**Product**
A slide-in lead-acid battery module for our 2U rack UPS. The customer swaps it from the front while the UPS runs on mains. Used modules come back to a workshop for new batteries.

**Volume and making**
- 2,000 a year.
- We have sheet-metal, machining, painting, cable and assembly shops, and suppliers for mouldings, castings, extrusions, rubber, converted sheet and electrical parts.

**Electrical**
- 96 V nominal. The charger is set for sealed lead-acid: 108 to 110.4 V float, 115.2 V at most.
- 1.9 kW for five minutes, down to 73 V; 65 A for five seconds.
- At least 5.5 mm through air from live metal to earthed metal.
- Metalwork earthed through the mounting screws.
- For service, the string must split into parts below 60 V DC.

**The UPS bay** (heights from its floor, widths from its centre)
- Clear height 80 mm; depth 510 mm behind the frame face.
- Clear to 97 mm each side. On the left it is free to 106 mm between heights 22 and 59 mm.
- M5 threads in the frame: 100.5 mm left and right at height 7.5 mm, and 100.5 mm left at 64.5 mm.
- In front of the frame, the bezel leaves a space 25 mm deep and 220 mm wide.
- The UPS's flexible battery lead comes from the right. It ends in a genderless, finger-safe, two-pole 50 A plug, brown for 96 V.

**Handling**
- One person, one screwdriver. Below 20 kg.
- Withstands a pull of 200 N when it sticks.
- Withstands 15 g knocks while carried or set down. The UPS itself travels without its modules.

**Environment**
- Indoors, 0 to 40 °C, no fan air in the bay.
- Charging gas must not collect inside.

The designer's answer:

**What the bay and the charger settle**

At 73 V, 1.9 kW draws 1,900 / 73 = 26 A. I size the string for 29.6 A, about 2.16 kW, which leaves 14%. The charger's voltages suit 48 lead-acid cells, so I need eight 12 V batteries in series, each cell giving 1,900 / 48 = 40 W for five minutes. That calls for a high-rate type.

The common 7 Ah case, 151 x 94 x 65 mm, does not fit. Two abreast in four rows need 4 x 151 = 604 mm of a 510 mm bay. The 5 Ah case, 90 x 70 x 101 mm, is too tall standing up, but on its side it is 70 mm high. Two abreast take 180 mm, and four rows take 404 mm.

**Two wiring bays instead of four gaps**

With end pads and walls, a 500 mm case leaves 74.4 mm of length for wiring. If all rows faced forwards, this would become four gaps of 18.6 mm, too narrow for a fuse holder with a 25 mm collar. I turn the rows to face each other in pairs, with the middle rows back to back. That gives two bays of 37.2 mm, where a thumb can push on the receptacles. The tabs lie near the top of the bays, 9.4 mm under the lid.

**Getting the leads past the batteries**

Two leads must reach the front, and a sleeved lead is 6.1 mm thick. Over the batteries, the stack would be 1.2 + 1 + 70 + 6.1 + 1.2 = 79.5 mm. That leaves 0.5 mm of the bay's 80 mm, for batteries that vary by 1 mm. Between the two files, the lid would grow from 191.2 to 197.3 mm, and the bay has 194 mm.

The free space on the left solves it. The left wall is folded out into a duct, 10.5 mm deep and 33 mm high, with two lanes for wires. At its front, a tongue folded in from the end wall gives the leads a radius to turn round. The slot beside it is 8.3 mm wide and passes the 7 mm crimp barrels. A cable tie through the tongue's eye takes any tug on the leads.

**A case that opens for new batteries**

A moulded case would need large tools for 2,000 a year. Laser-cut and folded mild steel needs none, and the earth path comes with it. Tray and lid are S235, 1.2 mm thick. The lid screws lie flush, in countersinks 0.8 mm deep, which is two thirds of this sheet; in 1 mm sheet only 0.2 mm would remain under them.

The tray is one blank with a single inside bend radius of 1.2 mm. Tabs behind the end walls close the corners with four blind rivets, so nothing is welded. The lid has 0.4 mm of room on each side for paint and bending scatter, and eight M3 screws into clinch nuts. Three ears on the front wall meet the UPS frame, and their unpainted backs earth the case. The corners stay open above and below the tabs, so gas can leave there and through the duct.

**Pulling out 17.7 kg**

Sliding takes about 0.3 x 17.7 x 9.81 = 52 N; the 200 N pull sizes the grip. A tab lanced from the tray's front wall would leave a hole in front of the batteries. One folded from the lid's front flange, 13 mm forward, would leave 13.4 mm behind its lip, enough for fingertips only, and at 200 N they can slip. I screw a strap of nylon webbing to the tray's front wall instead, 20 mm wide and above the plug. Folded behind the bezel, it stands 22.8 mm in front of the frame face, where there are 25 mm. It has 164 mm of webbing between end plates 126 mm apart. A hand 90 mm wide therefore draws it √(37² - 18²) = 32 mm off the wall, enough for all four fingers.

Each end takes half of the pull. Between the floor and the line of the lid screws, 100 N at a height of 50 mm bends the wall with 100 x 50 x 18.5 / 68.5 = 1,350 Nmm. On a strip 45 mm wide less the nut's hole, the stress is 1,350 / (40.8 x 1.2² / 6) = 138 MPa, against a yield of 235 MPa.

**Holding the batteries without clamps**

Clamps would take width that the bay does not have. Each file of batteries stands on a double-sided foam tape, 30 mm wide. At 15 g a battery pushes with 1.8 x 9.81 x 15 = 265 N. The end batteries have 96.8 mm of tape under them, so the shear is 265 / (96.8 x 30) = 0.09 MPa.

Behind the tape come stops. Hard strips on the side walls stand 0.1 mm proud of the nuts. Solid rubber end pads, 8 mm thick, keep the cases 2.4 mm off the rivet tails. Box-section spacers, 34 mm wide, keep facing batteries apart and leave 3.2 mm for long ones. Sponge pads under the lid are squeezed from 4 to 2.6 mm and stop rattle.

**Splitting the string**

A fuse at one end would protect the string but leave 115.2 V in one piece. In the middle it leaves two halves of 57.6 V at the highest charge. The fuse is a 10 x 38 mm cartridge, 30 A time-lag, rated 250 V DC. It stands in a shock-safe holder on one of the spacers, which also shields the lugs. The knob draws the fuse out. All wires are 6 mm², so one fuse rating suits them all. A short within one half does not pass through the fuse. Against that stand closed receptacles and a second sleeve on every wire inside the case, the short jumpers included.

**A plug that lies flat**

The connector housing is 58 mm long. Pointing forwards, it would not fit the 25 mm behind the bezel. Lying flat on the front wall, with its mouth to the right, it stands 17.6 mm in front of the frame face and meets the UPS's lead directly.

**Processes and bought parts**

Pads, strips, tapes and liners are cut from adhesive-backed sheet on steel-rule dies, with rounded corners. The spacers and the fuse carrier are sawn from one extruded ABS section; the carrier is then drilled and notched. Batteries, connector, contacts, fuse, holder, pull strap, tie, rivets, nuts and screws are bought.

**Order of assembly**

1. Press the nuts into the painted tray and rivet its corners.
2. Stick in end pads and side strips.
3. Pass the crimped leads out of the duct, snap them into the housing, screw it and the pull strap on, tie the leads and tape them into the duct.
4. Lay the floor tape. Load the end rows, then the spacers and the fuse carrier, whose holder and two soldered wires are fitted at the bench. Tape its long wire into the duct and load the middle rows, so that scatter in battery length gathers beside the spacers.
5. Push on the receptacles. Screw in the fuse last, which closes the string.
6. Stick pads and liners into the lid and screw it on.

**Check against the brief**

The model does not yet have the flexible sleeve on the lead loops, nor a wide enough bend in two short jumpers.

- **Bay: met.** The case is 76 mm high of 80 mm, reaches 497.2 mm of 510 mm behind the frame face and is 191.2 mm of 194 mm wide over the lid. The duct reaches 104.5 mm of 106 mm from the centre, at heights of 24 to 57 mm where 22 to 59 mm are free, and the ears span 213 mm of 220 mm.
- **Mass: met.** Batteries 14.4 kg, sheet about 3 kg, 17.7 kg in all, against 20 kg.
- **1.9 kW for five minutes: to be tested** on the chosen battery, also at 0 °C, where it gives least. The push-on tabs are meant for about 24 A continuous and carry 26 A only at the end of a discharge.
- **65 A for five seconds: to be tested** against the fuse. Its 30 A rating is barely above my 29.6 A sizing load.
- **Air clearance: met.** The tightest straight line through the battery space is 6.0 mm, from the fuse holder's lower lug to the floor, with ABS between. In the connector, the barrels lie about 4.7 mm from the wall and the springs 4.5 mm from a housing screw, but behind solid housing; the way round it through air is longer than 5.5 mm.
- **Split below 60 V: met,** 57.6 V. The lid must come off first.
- **New batteries in the workshop: to be tested.** Eight screws free the lid, but the old batteries must also come off their floor tape. If they cannot be lifted out without bending the tray, I have to choose another tape.
- **Earthing: to be tested** on painted samples.
- **Pull of 200 N: to be tested.** The mean stress of 138 MPa is below yield, but the strap's end plates pry at their screws. The webbing pulls 7 mm from each screw and the plate's heel lies 7 mm behind it, so the screw takes 100 x 14 / 7 = 200 N, which bends the wall further round the nut. This stress has to be added to the sum before release; if the total passes 235 MPa, the plates need longer heels.
- **15 g knocks: to be tested.** Everything rests on the tape. If the whole pack broke loose, 14.4 x 9.81 x 15 = 2.1 kN would bend an end wall permanently. Should the tape give way in the test, it must become wider than 30 mm.
- **Ears:** the lower two join the wall over 11.1 mm and each yield at about 235 x (11.1 x 1.2² / 6) / 6.5 = 96 N of forward pull, so the UPS must indeed travel without the module.
- **Swap with one screwdriver: met,** three screws and a plug.
- **Parting the plug when the mains fail: to be tested.** The plug may only be parted without load, but the mains can fail during a swap. The tests therefore include parting the plug and its mate at the five-second load of 65 A, not only at 26 A. If they cannot break it, the UPS must cut the battery off first.
- **Second sleeve on the lead loops: missed.** In front of the wall the leads have only their own insulation. Before release I have to find a flexible sleeve that still bends with the short loops behind the bezel.
- **Bend of the short jumpers: missed.** With the second sleeve they are 6.1 mm thick and should bend on a radius of at least 2 x 6.1 = 12.2 mm. Those between batteries 2 and 3 and between 6 and 7 are drawn with 9.8 mm. Before release they must get another length or a hold on their way.
- **Heat: to be tested.** If a battery has 25 milliohms, 0.2 x 26² x 300 = 41 kJ warms 14.4 kg by about 3 K, so I add no cooling slots. The test has to run at 40 °C.
- **Gas: to be tested.** The open corners and the duct let it out, but no fan drives it.

design.py (build123d, millimetres) builds the pieces and their assembly, and ends with product, the parts list, where each made piece names the folder of its shop programs. Its other words: bodies: what moves as one, the first standing still; joins: how the copies of a body hold; flexible: thin and springy; order: each copy with the way it comes from, and how far; set: formed after fitting; part_of: the larger machine; in_place: wound, tied or threaded where it sits; yearly: how many are made in a year; spec: the ratings, loads, sizes and flows of such a product; tools: tool points with their payload; harnesses: wires and cables with their ends, holds and runs, cut to length.

FILE: design.py
"""Slide-in UPS battery module: eight 12 V 5 Ah lead-acid batteries in series, in a folded steel case."""
from math import copysign

from build123d import *

# Case
LENGTH, WIDTH, HEIGHT = 500, 213, 76
T, BEND_R = 1.2, 1.2                        # sheet, inside radius of every bend
BEND = BEND_R + T
PLAY = 0.4                                  # lid to tray, for two powder coats and the scatter of the bends
RELIEF, RELIEF_R = 1, 0.8                   # corner reliefs beside the bends
SIDE_X = 94                                 # outside of the side walls
WALL_H = 74.4                               # the lid's bends seat on the walls with the screw holes in line
FRONT_Y = T + PLAY                          # outside of the end walls
REAR_Y = LENGTH - FRONT_Y
SIDE_Y = 6                                  # where the side walls begin
ROOT_X = SIDE_X - BEND - RELIEF             # half length of an end wall's bend
DUCT_X, DUCT_Z = -104.5, (24, 57)           # wire duct in the left wall
TAB_L = 14                                  # corner tabs, behind the end walls
LEFT_TAB_Z, RIGHT_TAB_Z = (41, 53), (24, 52)        # the lead guard swings in under the left tab as the front wall is folded
LUG_X, LUG_Z = -103.5, (40, 52.5)           # rivet lug of the front wall
REAR_LUG_Z = (26, 56)                       # shuts the duct's rear end
GUARD_X, GUARD_Z = -95, (28, 37.5)          # tongue that the leads turn round
GUARD_ROOT = -92                            # end of the reliefs above and below it
GUARD_L, LEAD_D = 15, 6.1                   # its length behind the wall; a sleeved lead
TIE_Y, TIE_Z, TIE_EYE = 12, 33, 4.8         # its eye, which the cable tie passes twice
TIE_W, TIE_T = 3.6, 1.1
EAR_H, EAR_CHAMFER, EAR_HOLE = 12, 2.5, 5.5         # for M5 screws into the UPS frame
EAR_X, EAR_LOW, EAR_HIGH = 100.5, 7.5, 64.5
EARS = [(-EAR_X, EAR_LOW), (EAR_X, EAR_LOW), (-EAR_X, EAR_HIGH)]
RIVET_D, RIVET_HOLE = 3.2, 3.5              # the hole before coating; ISO 15979 asks 3.3 to 3.4 after it
RIVETS = [(-97.5, 46.5), (86, 46.5)]        # the same pair at the rear

# Lid
LID_X, FLANGE_H, FLANGE_Y = SIDE_X + PLAY + T, 11.5, 4.6
LID_END_X = LID_X - BEND - RELIEF

SCREW_Z, M3_CLEAR = 68.5, 3.6               # ISO 273 coarse holes
SINK_D, HEAD_D, SCREW_L = 5.2, 5, 4         # small heads lie flush, and the tips end inside their nuts
CLINCH_HOLE = 4.2                           # for M3 clinch nuts in the tray
FRONT_SCREWS, LEFT_SCREWS, RIGHT_SCREWS = (-45, 45), (85, 250, 415), (125, 250, 375)

# Connector: finger-safe genderless 50 A type, brown key for 96 V
PLUG_X, PLUG_Z = -65, 21
PLUG_L, PLUG_W, PLUG_T, PLUG_BODY = 58, 36, 16.4, 28
HOOD_W, HOOD_WALL = 34.5, 1.4
POLE_PITCH, PLUG_SCREWS, PLUG_SEAT = 19, (6, 25), 13
PLUG_NOSE, HOOD_RIBS = 8, 3.5               # closed tips of the contact towers; pitch of the ribs between the poles
CONTACT_X, SPRING_TIP, SPRING_Z = 12, 43, 6.2
PLUG_HOLES = [(PLUG_X + x, PLUG_Z) for x in PLUG_SCREWS]

# Pull strap: webbing as thick as the sheet, with a steel plate on each end
STRAP_X, STRAP_Z, STRAP_W, STRAP_OUT = 70, 50, 20, 20       # its screws, its width, and its front when folded behind the bezel
STRAP_END, STRAP_LEG = 14, 61               # length of the end plates; where the webbing leaves the wall
STRAP_HOLES = [(s * STRAP_X, STRAP_Z) for s in (-1, 1)]

# Packing
BATTERY_W, BATTERY_L, BATTERY_H = 90, 101, 70       # 12 V 5 Ah case on its side, each size within 1
BLADE_W, BLADE_T, BLADE_L = 6.35, 0.8, 10           # F2 push-on tab
POST_X, POST_Z, BLADE_OFF = 36, 60, 4               # the tabs lie at the open top of the wiring bays
END_PAD, PAD_Z, PAD_HOLE = (156, 50, 8), 33, 9      # solid rubber of 70 Shore A, keeps the batteries off the rivet tails
PAD_HOLES = [(x, PAD_Z - z) for x, z in PLUG_HOLES + STRAP_HOLES]
STRIP, STRIP_Z = (470, 15, 1.6), (12, 66)           # hard side stops, thicker than the lid nuts are high
NOTCH, NOTCHES = (12, 10), sorted({y - LENGTH / 2 for y in LEFT_SCREWS + RIGHT_SCREWS})     # round those nuts
TAPE = (470, 30, 1)                                 # double-sided foam tape under each file of batteries
LID_PAD, LID_PAD_X = (20, 15, 4), 77                # sponge of about 25 kPa, one on each battery
LINER, CORNER_R = (180, 50, 0.5), 2                 # over all tabs of a bay
PACK_Y, PACK_Z = FRONT_Y + T + END_PAD[2], T + TAPE[2]
BAY = LENGTH / 2 - PACK_Y - 2 * BATTERY_L           # the middle rows stand back to back
BAY_Y = [LENGTH / 2 + s * (BATTERY_L + BAY / 2) for s in (-1, 1)]
SPACER_L, SPACER_W, SPACER_H = 36, 34, 50           # box section, with room beside it for two long batteries
SPACER_WALL, SPACER_R = 2.5, 4

# Fuse, in a shock-safe panel holder on one of the spacers
FUSE_D, FUSE_L, FUSE_CAP, FUSE_Z = 10.3, 38, 10, -15        # IEC 60269 size 10x38
HOLDER_D, HOLDER_HOLE, HOLDER_NECK, HOLDER_L = 20, 20.25, 9, 37     # M20x1 neck
COLLAR_D, COLLAR_H, BARREL_D, KNOB_H = 25, 3, 14, 15
KEY_W, KEY_TO = 3, 11.5                             # keyway against turning
SIDE_LUG, TIP_LUG = (-8.4, 0, -15), (0, 0, -41)     # solder lugs

ON_FLOOR = (Align.CENTER, Align.CENTER, Align.MIN)


def span(xs, ys, mode=Mode.ADD):
    """A rectangle between two pairs of coordinates."""
    with Locations((sum(xs) / 2, sum(ys) / 2)):
        Rectangle(abs(xs[1] - xs[0]), abs(ys[1] - ys[0]), mode=mode)


def folded(plane, between, *middle_line):
    """Sheet folded along a middle line, between two distances from the plane."""
    with BuildPart() as sheet:
        with BuildSketch(plane.offset(between[0])):
            with BuildLine():
                FilletPolyline(*middle_line, radius=BEND_R + T / 2)
            trace(line_width=T)
        extrude(amount=between[1] - between[0], dir=plane.z_dir)
    return sheet.part


def deck(side_x, side_y, end_y):
    """The flat between the four bends of tray or lid, with its corner reliefs."""
    x = side_x - BEND
    with BuildSketch() as flat:
        span((-x, x), (end_y + BEND, LENGTH - end_y - BEND))
        with Locations((0, LENGTH / 2)), GridLocations(2 * x, LENGTH, 2, 2):
            RectangleRounded(2 * RELIEF, 2 * side_y, RELIEF_R, mode=Mode.SUBTRACT)
    return flat.sketch


def end_wall(front):
    """The flat of an end wall above its bend, in x and z."""
    with BuildSketch() as wall:
        span((-SIDE_X, SIDE_X), (BEND, WALL_H))
        span((LUG_X, 0), LUG_Z if front else REAR_LUG_Z)
        if front:
            span((-SIDE_X, GUARD_ROOT), (DUCT_Z[0], LUG_Z[0]), Mode.SUBTRACT)
            for x, z in EARS:
                span((copysign(SIDE_X, x), copysign(WIDTH / 2, x)), (z - EAR_H / 2, z + EAR_H / 2))
            chamfer([v for v in wall.vertices() if abs(v.X) > WIDTH / 2 - T], EAR_CHAMFER)
            with Locations(EARS):
                Circle(EAR_HOLE / 2, mode=Mode.SUBTRACT)
            with Locations(PLUG_HOLES + STRAP_HOLES + [(x, SCREW_Z) for x in FRONT_SCREWS]):
                Circle(CLINCH_HOLE / 2, mode=Mode.SUBTRACT)
        with Locations(RIVETS):
            Circle(RIVET_HOLE / 2, mode=Mode.SUBTRACT)
    return wall.sketch


def screw_seats(depth):
    """A plane at each lid screw, facing outward, so deep under the lid's outside."""
    return ([Plane((x, depth, SCREW_Z), z_dir=(0, -1, 0)) for x in FRONT_SCREWS]
            + [Plane((depth - LID_X, y, SCREW_Z), z_dir=(-1, 0, 0)) for y in LEFT_SCREWS]
            + [Plane((LID_X - depth, y, SCREW_Z), z_dir=(1, 0, 0)) for y in RIGHT_SCREWS])


def make_tray():
    m = T / 2
    side, duct, low, high = SIDE_X - m, DUCT_X + m, DUCT_Z[0] + m, DUCT_Z[1] - m
    along = (SIDE_Y - LENGTH, -SIDE_Y)
    with BuildPart() as tray:
        extrude(deck(SIDE_X, SIDE_Y, FRONT_Y), T)
        # side walls, the left one with the duct
        add(folded(Plane.XZ, along, (ROOT_X, m), (side, m), (side, WALL_H)))
        add(folded(Plane.XZ, along, (-ROOT_X, m), (-side, m), (-side, low), (duct, low), (duct, high), (-side, high), (-side, WALL_H)))
        # end walls, and the corner tabs behind them
        for y, inward in ((FRONT_Y + m, 1), (REAR_Y - m, -1)):
            add(folded(Plane.YZ, (-ROOT_X, ROOT_X), (y + inward * SIDE_Y, m), (y, m), (y, EAR_LOW)))
            extrude(Plane.XZ.offset(-y) * end_wall(front=inward > 0), m, both=True)
            for x, tip, heights in ((duct, DUCT_X + TAB_L, LEFT_TAB_Z), (side, SIDE_X - TAB_L, RIGHT_TAB_Z)):
                add(folded(Plane.XY, heights, (x, y + inward * SIDE_Y), (x, y + inward * T), (tip, y + inward * T)))
        # lead guard
        add(folded(Plane.XY, GUARD_Z, (-ROOT_X, FRONT_Y + m), (GUARD_X + m, FRONT_Y + m), (GUARD_X + m, FRONT_Y + GUARD_L)))
        with Locations(Plane((GUARD_X, TIE_Y, TIE_Z), z_dir=(-1, 0, 0))):
            Hole(TIE_EYE / 2, T)
        with BuildSketch(Plane.XZ):
            with Locations(RIVETS):
                Circle(RIVET_HOLE / 2)
        extrude(amount=-LENGTH, mode=Mode.SUBTRACT)
        with Locations(screw_seats(T + PLAY)):
            Hole(CLINCH_HOLE / 2, T)
    return tray.part


def make_lid():
    m = T / 2
    top, edge = HEIGHT - m, HEIGHT - FLANGE_H
    with BuildPart() as lid:
        extrude(Plane.XY.offset(HEIGHT - T) * deck(LID_X, FLANGE_Y, 0), T)
        for s in (-1, 1):
            x, y = s * (LID_X - m), LENGTH / 2 + s * (LENGTH / 2 - m)
            add(folded(Plane.XZ, (FLANGE_Y - LENGTH, -FLANGE_Y), (s * LID_END_X, top), (x, top), (x, edge)))
            add(folded(Plane.YZ, (-LID_END_X, LID_END_X), (y - s * FLANGE_Y, top), (y, top), (y, edge)))

        with Locations(screw_seats(0)):
            CounterSinkHole(M3_CLEAR / 2, SINK_D / 2, T, counter_sink_angle=90)
    return lid.part


def make_pull_strap():
    """Folded as behind the bezel, with slack for a whole hand; in one with its end plates"""
    m, tip = T / 2, STRAP_X + STRAP_END / 2
    wall, out = FRONT_Y - m, m - STRAP_OUT
    with BuildPart() as strap:
        add(folded(Plane.XY, (STRAP_Z - STRAP_W / 2, STRAP_Z + STRAP_W / 2), (-tip, wall), (-STRAP_LEG, wall),
                   (-STRAP_LEG, out), (STRAP_LEG, out), (STRAP_LEG, wall), (tip, wall)))
        with Locations([(x, FRONT_Y - T, z) for x, z in STRAP_HOLES]):
            Box(STRAP_END, T, STRAP_W, align=(Align.CENTER, Align.MAX, Align.CENTER))
        with Locations([Plane((x, FRONT_Y - 2 * T, z), z_dir=(0, -1, 0)) for x, z in STRAP_HOLES]):
            Hole(M3_CLEAR / 2, 2 * T)
    return strap.part


def make_bay_spacer():
    """Keeps facing batteries and their tabs apart"""
    with BuildPart() as spacer:
        with BuildSketch(Plane.YZ):
            RectangleRounded(SPACER_W, SPACER_H, SPACER_R)
            offset(amount=-SPACER_WALL, mode=Mode.SUBTRACT)
        extrude(amount=SPACER_L / 2, both=True)
    return spacer.part


def make_fuse_carrier():
    """A bay spacer with a keyed hole for the fuse holder, whose lugs it shields"""
    with BuildPart() as carrier:
        add(make_bay_spacer())
        with BuildSketch():
            Circle(HOLDER_HOLE / 2)
            span((0, KEY_TO), (-KEY_W / 2, KEY_W / 2))
        extrude(amount=SPACER_H, mode=Mode.SUBTRACT)
    return carrier.part


def corners(length, width, notches=()):
    """The outline of a die-cut rectangle, with notches in one long edge."""
    x, y, half, deep = length / 2, width / 2, NOTCH[0] / 2, NOTCH[1]
    edge = [(at + dx, dy - y) for at in notches for dx, dy in ((-half, 0), (-half, deep), (half, deep), (half, 0))]
    return [(-x, -y), *edge, (x, -y), (x, y), (-x, y)]


def die_cut(length, width, thickness, holes=(), notches=()):
    with BuildPart() as pad:
        with BuildSketch() as blank:
            Polygon(corners(length, width, notches), align=None)
            fillet(blank.vertices(), CORNER_R)
            if holes:
                with Locations(holes):
                    Circle(PAD_HOLE / 2, mode=Mode.SUBTRACT)
        extrude(amount=thickness)
    return pad.part


def make_end_pad():
    return die_cut(*END_PAD, holes=PAD_HOLES)


def make_side_strip():
    return die_cut(*STRIP, notches=NOTCHES)


def make_floor_tape():
    return die_cut(*TAPE)


def make_lid_pad():
    return die_cut(*LID_PAD)


def make_bay_liner():
    return die_cut(*LINER)


def make_battery():
    """On its side, the terminal face at y = 0; minus at -x, plus at +x, their tabs pointing at each other."""
    with BuildPart() as battery:
        Box(BATTERY_W, BATTERY_L, BATTERY_H, align=(Align.CENTER, Align.MAX, Align.MIN))
        fillet(battery.edges().filter_by(Axis.Y), 3)
        with Locations((0, 0, 18)):
            Box(76, 1, 16, mode=Mode.SUBTRACT)      # valve strip
        with BuildSketch(Plane.XY.offset(POST_Z)):
            span((POST_X - BLADE_T, POST_X), (0, BLADE_OFF))
            span((POST_X - BLADE_L, POST_X), (BLADE_OFF, BLADE_OFF + BLADE_T))
            mirror(about=Plane.YZ)
        extrude(amount=BLADE_W / 2, both=True)
    return battery.part


def make_connector_housing():
    """The leads enter at x = 0, the mouth faces +x, and z = 0 lies on the wall."""
    middle, nose = PLUG_T / 2, PLUG_L - PLUG_BODY
    poles = [(0, s * POLE_PITCH / 2) for s in (-1, 1)]
    from_corner = (Align.MIN, Align.CENTER, Align.MIN)
    with BuildPart() as housing:
        Box(PLUG_BODY, PLUG_W, PLUG_T, align=from_corner)
        fillet(housing.edges().filter_by(Axis.X), 2)
        with BuildSketch():     # finger grips, and the slopes down to the hood
            with Locations((12, 0)), PolarLocations(PLUG_W / 2, 2, 90):
                Polygon((0, -8), (0, 8), (-1.3, 5), (-1.3, -5), align=None)
            Polygon((PLUG_BODY - 3, PLUG_W / 2), (PLUG_BODY, HOOD_W / 2), (PLUG_BODY, PLUG_W / 2), align=None)
            mirror(about=Plane.XZ)
        extrude(amount=PLUG_T, mode=Mode.SUBTRACT)
        with BuildSketch(Plane.YZ.offset(PLUG_BODY)):       # hood, the two contact towers and the ribs between them
            with Locations((0, middle)):
                RectangleRounded(HOOD_W, PLUG_T, 2.5)
                RectangleRounded(HOOD_W - 2 * HOOD_WALL, PLUG_T - 2 * HOOD_WALL, 1, mode=Mode.SUBTRACT)
            span((-PLUG_W, PLUG_W), (0, middle), Mode.SUBTRACT)
            with Locations((0, 4.8)), GridLocations(POLE_PITCH, 0, 2, 1):
                RectangleRounded(12, 6.4, 1)
            with Locations((0, 4)), GridLocations(POLE_PITCH + 12, 0, 2, 1):
                Rectangle(1.2, 1, mode=Mode.SUBTRACT)       # key grooves
            with Locations((0, 12)), GridLocations(HOOD_RIBS, 0, 2, 1):
                Rectangle(1, 7)
        extrude(amount=nose)
        with Locations(poles):
            with Locations((0, 0, 2.7)):
                Box(PLUG_BODY - 4, 10.5, 11, align=from_corner, mode=Mode.SUBTRACT)     # lead entries
            with Locations((0, 0, SPRING_Z - 0.5)):
                Box(PLUG_L - PLUG_NOSE, 8, 4, align=from_corner, mode=Mode.SUBTRACT)    # blade channels
            with Locations((PLUG_BODY + 2, 0, 3)):
                Box(nose - PLUG_NOSE - 2, 8, 6, align=from_corner, mode=Mode.SUBTRACT)  # room for the springs to give
        with BuildSketch(*[Plane.XZ.offset(y) for _, y in poles]):                      # scoops in the towers' tips
            Polygon((PLUG_L - PLUG_NOSE, 0), (PLUG_L, 0), (PLUG_L, 6.5), align=None)
        extrude(amount=4.5, both=True, mode=Mode.SUBTRACT)
        with BuildSketch(Plane.XY.offset(PLUG_T)):
            with Locations([(x, 0) for x in PLUG_SCREWS]):
                RegularPolygon(3.2, 6, major_radius=False)
        extrude(amount=PLUG_SEAT - PLUG_T, mode=Mode.SUBTRACT)
        with Locations([(x, 0, PLUG_T) for x in PLUG_SCREWS]):
            Hole(M3_CLEAR / 2)
        with Locations((sum(PLUG_SCREWS) / 2, 0)):
            Box(7.5, 6.5, PLUG_T, align=ON_FLOOR, mode=Mode.SUBTRACT)                   # window
        with Locations((0, 0, PLUG_T - 0.4)), Locations(poles):
            Box(PLUG_BODY - 2, 0.8, 0.4, align=from_corner, mode=Mode.SUBTRACT)         # grooves
    return housing.part


def make_contact_spring():
    with BuildPart() as spring:
        with Locations((SPRING_TIP, 0, SPRING_Z)):
            Box(19, 7, 0.5, align=(Align.MAX, Align.CENTER, Align.MAX))
    return spring.part


def make_contact():
    """A crimp barrel and a blade whose hook drops over the spring's tip."""
    with BuildPart() as contact:
        with BuildSketch(Plane.YZ.offset(CONTACT_X)):
            with Locations((0, PLUG_T / 2)):
                Circle(3.5)
        extrude(amount=11.5)
        with BuildSketch(Plane.XZ):
            with Locations((SPRING_TIP, SPRING_Z)):
                Polygon((-21, 0), (0.1, 0), (0.1, -0.5), (2, -0.5), (6, 0.8), (2, 2.4), (-1, 2), (-21, 2), align=None)
        extrude(amount=2.8, both=True)
        with Locations(Plane((CONTACT_X, 0, PLUG_T / 2), z_dir=(-1, 0, 0))):
            Hole(1.9, 9.5)
    return contact.part


def make_fuse_holder():
    """Its collar lies on z = 0; in one with its sprung contacts and their lugs"""
    hanging = (Align.CENTER, Align.CENTER, Align.MAX)
    with BuildPart() as holder:
        Cylinder(COLLAR_D / 2, COLLAR_H, align=ON_FLOOR)
        Cylinder(HOLDER_D / 2, HOLDER_NECK, align=hanging)
        Cylinder(BARREL_D / 2, HOLDER_L, align=hanging)
        Box(KEY_TO - 0.3, KEY_W - 0.3, 2, align=(Align.MIN, Align.CENTER, Align.MAX))
        with Locations(SIDE_LUG, TIP_LUG):
            Box(BLADE_T, BLADE_W, 8)
            Box(BLADE_T, BLADE_W, 7, align=ON_FLOOR)
        with Locations((0, 0, COLLAR_H)):
            CounterBoreHole(FUSE_D / 2, BARREL_D / 2, FUSE_CAP, COLLAR_H - FUSE_Z + FUSE_L / 2 + 1.5)
    return holder.part


def make_holder_nut():
    with BuildPart() as nut:
        Cylinder(COLLAR_D / 2, 4, align=ON_FLOOR)
        with PolarLocations(COLLAR_D / 2, 12):
            Hole(0.6)
        Hole(HOLDER_D / 2)
    return nut.part


def make_fuse_knob():
    """Screws into the holder; its sprung sleeve grips one cap of the fuse and draws it out"""
    with BuildPart() as knob:
        with BuildSketch(Plane.XY.offset(COLLAR_H)):
            Circle(HOLDER_D / 2)
            with PolarLocations(HOLDER_D / 2, 12):
                Circle(0.8, mode=Mode.SUBTRACT)
        extrude(amount=KNOB_H)
        with Locations((0, 0, FUSE_Z + (FUSE_L - FUSE_CAP) / 2)):
            Cylinder(BARREL_D / 2, FUSE_CAP)
            Cylinder(FUSE_D / 2, FUSE_CAP, mode=Mode.SUBTRACT)
    return knob.part


def make_fuse():
    with BuildPart() as fuse:
        Cylinder(FUSE_D / 2 - 0.3, FUSE_L)
        with Locations([(0, 0, s * (FUSE_L - FUSE_CAP) / 2) for s in (-1, 1)]):
            Cylinder(FUSE_D / 2, FUSE_CAP)
    return fuse.part


def make_cable_tie():
    """Drawn tight in a figure of eight, through the guard's eye and round each lead"""
    x = (T - LEAD_D) / 2
    with BuildPart() as tie:
        with BuildSketch(Plane.XZ):
            with Locations((x, 0)), GridLocations(0, LEAD_D + TIE_T, 1, 2):
                RectangleRounded(LEAD_D + T + 2 * TIE_T, LEAD_D + 2 * TIE_T, 3)
                RectangleRounded(LEAD_D + T, LEAD_D, 3 - TIE_T, mode=Mode.SUBTRACT)
        extrude(amount=TIE_W / 2, both=True)
        with Locations((x, 0, LEAD_D + TIE_T)):
            Box(6, 6, 4.5, align=ON_FLOOR)
    return tie.part


def cross_recess(top):
    with BuildPart() as recess:
        for plane in (Plane.XZ, Plane.YZ):
            with BuildSketch(plane):
                Polygon((-1.5, top), (-0.5, top - 1.5), (0.5, top - 1.5), (1.5, top), align=None)
            extrude(amount=0.35, both=True)
    return recess.part


def make_lid_screw():
    """A small-head countersunk M3 screw for thin sheet; z = 0 is the top of its head."""
    rim, neck = (HEAD_D - SINK_D) / 2, (3 - SINK_D) / 2
    with BuildPart() as screw:
        with BuildSketch(Plane.XZ):
            Polygon((0, 0), (0, -SCREW_L), (1.5, -SCREW_L), (1.5, neck), (HEAD_D / 2, rim), (HEAD_D / 2, 0), align=None)
        revolve(axis=Axis.Z)
        add(cross_recess(0), mode=Mode.SUBTRACT)
    return screw.part


def make_pan_screw(length):
    with BuildPart() as screw:
        Cylinder(2.8, 2.4, align=ON_FLOOR)
        fillet(screw.edges().sort_by(Axis.Z)[-1], 1.2)
        Cylinder(1.5, length, align=(Align.CENTER, Align.CENTER, Align.MAX))
        add(cross_recess(2.4), mode=Mode.SUBTRACT)
    return screw.part


def make_clinch_nut():
    with BuildPart() as nut:
        Cylinder(3.15, 1.5, align=ON_FLOOR)
        Cylinder(CLINCH_HOLE / 2, 0.9, align=(Align.CENTER, Align.CENTER, Align.MAX))
        Hole(1.5)
    return nut.part


def make_rivet():
    """A dome-head blind rivet as set through two sheets, in one with its broken-off mandrel"""
    with BuildPart() as rivet:
        Cylinder(3.35, 1.3, align=ON_FLOOR)
        fillet(rivet.edges().sort_by(Axis.Z)[-1], 1)
        Cylinder(RIVET_D / 2, 2 * T, align=(Align.CENTER, Align.CENTER, Align.MAX))
        with Locations((0, 0, -2 * T)):
            Cone(1.5, 2.3, 4.4, align=(Align.CENTER, Align.CENTER, Align.MAX))
        Cylinder(1, 1.3, align=ON_FLOOR, mode=Mode.SUBTRACT)
    return rivet.part


# The batteries in the order of the string, from minus to plus: round the front bay, then round the rear one.
BATTERIES = [Location((side * BATTERY_W / 2, y + row * BAY / 2, PACK_Z), (0, 0, 90 + 90 * row))
             for y in BAY_Y for side, row in ((-1, -1), (1, -1), (1, 1), (-1, 1))]
PLUG = Location((PLUG_X, FRONT_Y, PLUG_Z), (90, 0, 0))
POLES = [PLUG * Location((0, s * POLE_PITCH / 2, 0)) for s in (1, -1)]      # minus above, plus below
# The spacers stand against the end rows; the rear left one carries the fuse.
*SPACERS, CARRIER = [Location((side * BATTERY_W / 2, y + end * (BAY - SPACER_W) / 2, PACK_Z + SPACER_H / 2))
                     for y, end in zip(BAY_Y, (-1, 1)) for side in (1, -1)]
HOLDER = CARRIER * Location((0, 0, SPACER_H / 2))
ROW_Y = [y + row * (BAY + BATTERY_L) / 2 for y in BAY_Y for row in (-1, 1)]

if __name__ == "__main__":
    rivet, nut, lid_screw, battery = make_rivet(), make_clinch_nut(), make_lid_screw(), make_battery()
    spacer, end_pad, strip, floor_tape = make_bay_spacer(), make_end_pad(), make_side_strip(), make_floor_tape()
    spring, contact, connector_screw, strap_screw = make_contact_spring(), make_contact(), make_pan_screw(16), make_pan_screw(6)
    lid_pad, liner = make_lid_pad(), make_bay_liner()
    assembly = Compound(children=[
        Location((0, 0, 0)) * make_tray(),  # Tray-1
        Location((0, 0, 0)) * make_lid(),  # Lid-1
        *[Location((x, y, z), (a, 0, 0)) * rivet for y, a in ((FRONT_Y, 90), (REAR_Y, -90)) for x, z in RIVETS],  # Rivet
        *[seat.location * Location((0, 0, 0), (180, 0, 0)) * nut for seat in screw_seats(2 * T + PLAY)],  # Lid nut
        *[Location((x, FRONT_Y + T, z), (-90, 0, 0)) * nut for x, z in PLUG_HOLES],  # Connector nut
        *[Location((x, FRONT_Y + T, z), (-90, 0, 0)) * nut for x, z in STRAP_HOLES],  # Strap nut
        *[seat.location * lid_screw for seat in screw_seats(0)],  # Lid screw
        *[place * battery for place in BATTERIES],  # Battery
        *[Location((s * BATTERY_W / 2, LENGTH / 2, T), (0, 0, 90)) * floor_tape for s in (-1, 1)],  # Floor tape
        *[place * spacer for place in SPACERS],  # Bay spacer
        Location((0, FRONT_Y + T, PAD_Z), (-90, 0, 0)) * end_pad,  # End pad-1
        Location((0, REAR_Y - T, PAD_Z), (90, 0, 0)) * end_pad,  # End pad-2
        *[Plane((s * (SIDE_X - T), LENGTH / 2, z), (0, s, 0), (-s, 0, 0)).location * strip for s in (-1, 1) for z in STRIP_Z],  # Side strip
        *[Location((s * LID_PAD_X, y, HEIGHT - T), (180, 0, 90)) * lid_pad for y in ROW_Y for s in (-1, 1)],  # Lid pad
        *[Location((0, y, HEIGHT - T), (180, 0, 0)) * liner for y in BAY_Y],  # Bay liner
        PLUG * make_connector_housing(),  # Connector housing-1
        *[place * spring for place in POLES],  # Contact spring
        *[place * contact for place in POLES],  # Contact
        *[PLUG * Location((x, 0, PLUG_SEAT)) * connector_screw for x in PLUG_SCREWS],  # Connector screw
        Location((0, 0, 0)) * make_pull_strap(),  # Pull strap-1
        *[Location((x, FRONT_Y - 2 * T, z), (90, 0, 0)) * strap_screw for x, z in STRAP_HOLES],  # Strap screw
        Location((GUARD_X, TIE_Y, TIE_Z)) * make_cable_tie(),  # Cable tie-1
        CARRIER * make_fuse_carrier(),  # Fuse carrier-1
        HOLDER * make_fuse_holder(),  # Fuse holder-1
        HOLDER * Location((0, 0, -SPACER_WALL), (180, 0, 0)) * make_holder_nut(),  # Holder nut-1
        HOLDER * make_fuse_knob(),  # Fuse knob-1
        HOLDER * Location((0, 0, FUSE_Z)) * make_fuse(),  # Fuse-1
    ])

# Wiring
AMPS = 29.6
WIRE = "6 mm2 silicone black"
LANE_X, LANE_LOW, LANE_HIGH = DUCT_X + 4.6, 30, 40  # wires in the duct
MINUS, PLUS = -1, 1


def point(place, *local):
    return list((place * Location(local)).position)


def copies(name, *numbers):
    return [f"{name}-{n}" for n in numbers]


def terminal(n, pole):
    """A fully insulated flag receptacle, pushed on along the bay by thumb; its wire hangs down."""
    at = point(BATTERIES[n - 1], pole * (POST_X - BLADE_L + 4), BLADE_OFF + BLADE_T / 2, POST_Z)
    return {"on": f"Battery-{n}", "by": "flag 6.3", "at": at, "out": [0, 0, -1], "row": [1, 0, 0], "after": "Battery-5"}


def fuse_lug(lug):
    return {"on": "Fuse holder-1", "by": "solder", "at": point(HOLDER, *lug), "out": [-1, 0, 0], "after": "Fuse holder-1"}


def barrel(n):
    return {"on": f"Contact-{n}", "by": "ferrule", "at": point(POLES[n - 1], CONTACT_X, 0, PLUG_T / 2), "out": [-1, 0, 0]}


def tape(y, z):
    return {"by": "tape", "on": "Tray-1", "at": [LANE_X, y, z], "along": [0, 1, 0]}


def wire(name, net, a, b, runs, after="Battery-5", **holds):
    return {"name": name, "after": after, "ends": {"a": a, "b": b}, "holds": holds,
            "runs": runs, "wires": [[net, "a.1", "b.1", WIRE, AMPS]]}


def sleeved(*way):
    return {"via": list(way), "cover": "shrink"}


def lead(name, net, n, end, loop, inside, **holds):
    """A main lead: a boot in the connector, a plain loop, and a sleeve from in front of the sheet's edges to its battery."""
    grip = {"by": "Cable tie-1", "at": [GUARD_X - LEAD_D / 2, TIE_Y, TIE_Z + (1.5 - n) * (LEAD_D + TIE_T)], "along": [0, 1, 0]}
    runs = [sleeved("a", 11.3, "boot"), ["boot", *loop, "mouth"], sleeved("mouth", 15, "grip", *inside, "b")]
    return wire(name, net, barrel(n), end, runs, "Cable tie-1", grip=grip, **holds)


harnesses = [
    lead("Minus lead", "0V", 1, terminal(1, MINUS), [31, [-87, -11, 31]],
         [68.5, "bay", 68, [LANE_X, BAY_Y[0] - 22, 36], [-86, BAY_Y[0] - 8, 40]],
         boot={"at": [-69, -8.3, 30], "along": [-4, -1, 0]}, mouth={"at": [-96, -2.5, 34.5], "along": [-5, 8, 3]},
         bay=tape(80, LANE_HIGH)),
    lead("Plus lead", "+96V", 2, terminal(8, PLUS), [37, [-87, -12, 18]],
         [98.5, "front", 115.5, "middle", 115.5, "bay", 78, [-88, BAY_Y[1] + 11, 32]],
         boot={"at": [-69, -8.3, 12.5], "along": [-4, -1, 1]}, mouth={"at": [-97.5, -2.3, 26], "along": [-3, 8, 5]},
         front=tape(110, LANE_LOW), middle=tape(225, LANE_LOW), bay=tape(340, LANE_LOW)),
    wire("Bay link", "+48V", terminal(4, PLUS), fuse_lug(SIDE_LUG),
         [sleeved("a", 67, [-86, BAY_Y[0] + 8, 40], "front", 70.5, "middle", 70.5, "bay", 88, [-88, BAY_Y[1] - 3, 40], "b")], "@fuse carrier",
         front=tape(180, LANE_HIGH), middle=tape(250, LANE_HIGH), bay=tape(320, LANE_HIGH)),
    wire("Fuse jumper", "+48V fused", fuse_lug(TIP_LUG), terminal(5, MINUS), [sleeved("a", 72, "b")], "@fuse carrier"),
    *[wire(f"Jumper {n}", f"+{12 * n}V", terminal(n, PLUS), terminal(n + 1, MINUS), [sleeved("a", 55, "b")]) for n in (1, 2, 3, 5, 6, 7)],
]

HOUSING = "two-pole finger-safe battery connector housing with springs, 50 A 600 V, brown key"
product = {
    "name": "UPS battery module, 96 V 5 Ah",
    "yearly": 2000,
    "part_of": "rack UPS",
    "pieces": {
        "Tray": {"folder": "tray", "material": "mild steel S235", "finish": "white paint"},
        "Lid": {"folder": "lid", "material": "mild steel S235", "finish": "white paint"},
        "Bay spacer": {"folder": "bay_spacer", "material": "ABS V0", "finish": "light grey plastic"},
        "Fuse carrier": {"folder": "fuse_carrier", "material": "ABS V0", "finish": "light grey plastic"},
        "End pad": {"folder": "end_pad", "material": "rubber CR", "finish": "black rubber"},
        "Side strip": {"folder": "side_strip", "material": "ABS V0", "finish": "light grey plastic"},
        # the tape is closed-cell polyethylene foam; the pads are flame-retardant sponge, drawn unsqueezed
        "Floor tape": {"folder": "floor_tape", "material": "foam", "finish": "dark grey foam"},
        "Lid pad": {"folder": "lid_pad", "material": "foam", "finish": "dark grey foam"},
        "Bay liner": {"folder": "bay_liner", "material": "PC V0", "finish": "black plastic"},
        "Battery": {"bought": "sealed lead-acid AGM battery 12 V 5 Ah, 90 x 70 x 101, F2 tabs", "material": "ABS", "finish": "black plastic", "grams": 1800},
        "Connector housing": {"bought": HOUSING, "material": "PC V0", "finish": "#8a5a4a plastic", "grams": 18},
        "Contact spring": {"bought": HOUSING, "material": "stainless spring steel 301", "finish": "stainless steel", "grams": 0.6, "flexible": True},
        "Contact": {"bought": "battery connector crimp contact, 50 A, 6 mm2, silver plated", "material": "copper", "finish": "silver", "grams": 6},
        "Fuse holder": {"bought": "shock-safe panel fuse holder 10x38, 32 A 600 V, solder lugs", "material": "bakelite", "finish": "black plastic", "grams": 16,
                        "threads": [{"male": True, "d": HOLDER_D, "pitch": 1, "from": [0, 0, -2], "to": [0, 0, -HOLDER_NECK]},
                                    {"male": False, "d": BARREL_D, "pitch": 1, "from": [0, 0, COLLAR_H], "to": [0, 0, COLLAR_H - FUSE_CAP]}]},
        "Holder nut": {"bought": "knurled ring nut M20x1 of the fuse holder", "material": "PA6-GF30 V0", "finish": "black plastic", "grams": 1,
                       "threads": [{"male": False, "d": HOLDER_D, "pitch": 1, "from": [0, 0, 0], "to": [0, 0, 4]}]},
        "Fuse knob": {"bought": "fluted screw knob of the fuse holder", "material": "bakelite", "finish": "black plastic", "grams": 8,
                      "threads": [{"male": True, "d": BARREL_D, "pitch": 1, "from": [0, 0, COLLAR_H], "to": [0, 0, FUSE_Z + FUSE_L / 2 - FUSE_CAP]}]},
        "Fuse": {"bought": "cartridge fuse 10x38, 30 A time-lag, 250 V DC", "material": "ceramic", "finish": "white ceramic", "grams": 8},
        "Cable tie": {"bought": "cable tie 3.6 x 140, nylon, 180 N", "material": "PA6", "finish": "black plastic", "grams": 0.4, "flexible": True},
        "Rivet": {"bought": "ISO 15979 blind rivet 3.2 x 6, steel", "material": "mild steel", "finish": "white paint", "grams": 0.6, "set": True},
        "Lid nut": {"bought": "CLINCH M3"},
        "Connector nut": {"bought": "CLINCH M3"},
        "Lid screw": {"bought": "small-head countersunk screw M3x4, head 5 mm, cross recess", "material": "mild steel", "finish": "zinc steel", "grams": 0.3,
                      "threads": [{"male": True, "d": 3, "pitch": 0.5, "from": [0, 0, -T], "to": [0, 0, -SCREW_L]}]},
        "Connector screw": {"bought": "ISO7045 M3x16"},
        "Pull strap": {"bought": "nylon webbing pull strap 20 x 1.2, 192 long, steel end plates, 400 N", "material": "PA6", "finish": "black plastic", "grams": 10, "flexible": True},
        "Strap nut": {"bought": "CLINCH M3"},
        "Strap screw": {"bought": "ISO7045 M3x6"},
    },
    "bodies": {"module": []},
    "joins": [
        # the nuts are clinched: the sheet flows into an undercut and a knurl
        *[[c, "Tray-1", "press"] for c in copies("Lid nut", *range(1, 9)) + copies("Connector nut", 1, 2) + copies("Strap nut", 1, 2)],
        # pads, strips and liners are self-adhesive, and the floor tape on both sides
        *[[c, "Tray-1", "glue"] for c in copies("End pad", 1, 2) + copies("Side strip", 1, 2, 3, 4) + copies("Floor tape", 1, 2)],
        *[[c, "Floor tape-1", "glue"] for c in copies("Battery", 1, 4, 5, 8) + ["Bay spacer-2", "Fuse carrier-1"]],
        *[[c, "Floor tape-2", "glue"] for c in copies("Battery", 2, 3, 6, 7) + copies("Bay spacer", 1, 3)],
        *[[c, "Lid-1", "glue"] for c in copies("Lid pad", *range(1, 9)) + copies("Bay liner", 1, 2)],
        *[[f"Contact-{n}", f"Contact spring-{n}", "snap"] for n in (1, 2)],
        ["Fuse-1", "Fuse knob-1", "press"],     # pushed by hand into the knob's sprung brass sleeve
        ["Cable tie-1", "Tray-1", "tie"],
    ],
    "harnesses": harnesses,
    "order": [
        {"put": ["Tray-1"]},        # coated; the nuts go into masked seats, and the rivets come with painted heads
        {"put": copies("Lid nut", 1, 2) + copies("Connector nut", 1, 2) + copies("Strap nut", 1, 2), "from": [0, 1, 0], "travel": 10},
        {"put": copies("Lid nut", 3, 4, 5), "from": [1, 0, 0], "travel": 10},
        {"put": copies("Lid nut", 6, 7, 8), "from": [-1, 0, 0], "travel": 10},
        {"put": copies("Rivet", 1, 2), "from": [0, -1, 0], "travel": 15},
        {"put": copies("Rivet", 3, 4), "from": [0, 1, 0], "travel": 15},
        {"put": ["End pad-1"], "from": [0, 1, 0], "travel": 20},
        {"put": ["End pad-2"], "from": [0, -1, 0], "travel": 20},
        {"put": copies("Side strip", 1, 2), "from": [1, 0, 0], "travel": 30},
        {"put": copies("Side strip", 3, 4), "from": [-1, 0, 0], "travel": 30},
        # the contacts are crimped to their leads and passed out of the duct before they go into the housing
        {"group": "connector", "steps": [
            {"put": ["Connector housing-1", *copies("Contact spring", 1, 2)]},
            {"put": copies("Contact", 1, 2), "from": [-1, 0, 0], "travel": 60}]},
        {"put": ["@connector"], "from": [0, -1, 0], "travel": 20},
        {"put": copies("Connector screw", 1, 2), "from": [0, -1, 0], "travel": 25},
        {"put": ["Pull strap-1"], "from": [0, -1, 0], "travel": 25},
        {"put": copies("Strap screw", 1, 2), "from": [0, -1, 0], "travel": 25},
        {"put": ["Cable tie-1"], "in_place": "tied"},
        {"put": copies("Floor tape", 1, 2), "from": [0, 0, 1], "travel": 80},
        {"group": "fuse carrier", "steps": [        # its two wires are soldered on and sleeved at the bench
            {"put": ["Fuse carrier-1"]},
            {"put": ["Holder nut-1"], "from": [1, 0, 0], "travel": 40},
            {"put": ["Fuse holder-1"], "from": [0, 0, 1], "travel": 50}]},
        # end rows, spacers, middle rows: the batteries' scatter in length gathers beside the spacers
        *[{"put": [c], "from": [0, 0, 1], "travel": 80}
          for c in copies("Battery", 2, 1, 7, 8) + copies("Bay spacer", 1, 2, 3) + ["@fuse carrier"] + copies("Battery", 3, 4, 6, 5)],
        {"group": "fuse", "steps": [
            {"put": ["Fuse knob-1"]},
            {"put": ["Fuse-1"], "from": [0, 0, -1], "travel": 15}]},
        {"put": ["@fuse"], "from": [0, 0, 1], "travel": 60},      # closes the string, once all tabs are covered
        {"group": "cover", "steps": [
            {"put": ["Lid-1"]},
            {"put": copies("Lid pad", *range(1, 9)) + copies("Bay liner", 1, 2), "from": [0, 0, -1], "travel": 30}]},
        {"put": ["@cover"], "from": [0, 0, 1], "travel": 40},
        {"put": copies("Lid screw", 1, 2), "from": [0, -1, 0], "travel": 20},
        {"put": copies("Lid screw", 3, 4, 5), "from": [-1, 0, 0], "travel": 20},
        {"put": copies("Lid screw", 6, 7, 8), "from": [1, 0, 0], "travel": 20},
    ],
    # The string floats. The UPS's own screws hold and earth the case by the ears' bare backs
    "spec": {
        "size": [LENGTH + STRAP_OUT, WIDTH, HEIGHT], "grams": 17700,
        "volts": 96, "amps": AMPS, "hz": 0, "watts": 2156, "ka": 0.5, "cooling": "natural air", "ip": 20,
        "mates": [["Fuse-1", "fuse 10x38"], ["Fuse holder-1", "holder 10x38", point(HOLDER, 0, 0, FUSE_Z), [0, 0, 1]],
                  ["Connector housing-1", "finger-safe battery plug 50 A"], ["Tray-1", f"holes {2 * EAR_X:g}"]],
        "swap": {"pull": [0, -1, 0], "grip": "Pull strap-1", "release": "three ear screws", "live": True, "tools": True},
        "loads": [{"on": "Pull strap-1", "newtons": 200, "way": [0, -1, 0], "at": [0, T - STRAP_OUT, STRAP_Z]},
                  {"on": "Connector housing-1", "newtons": 70, "way": [1, 0, 0]}],
    },
}
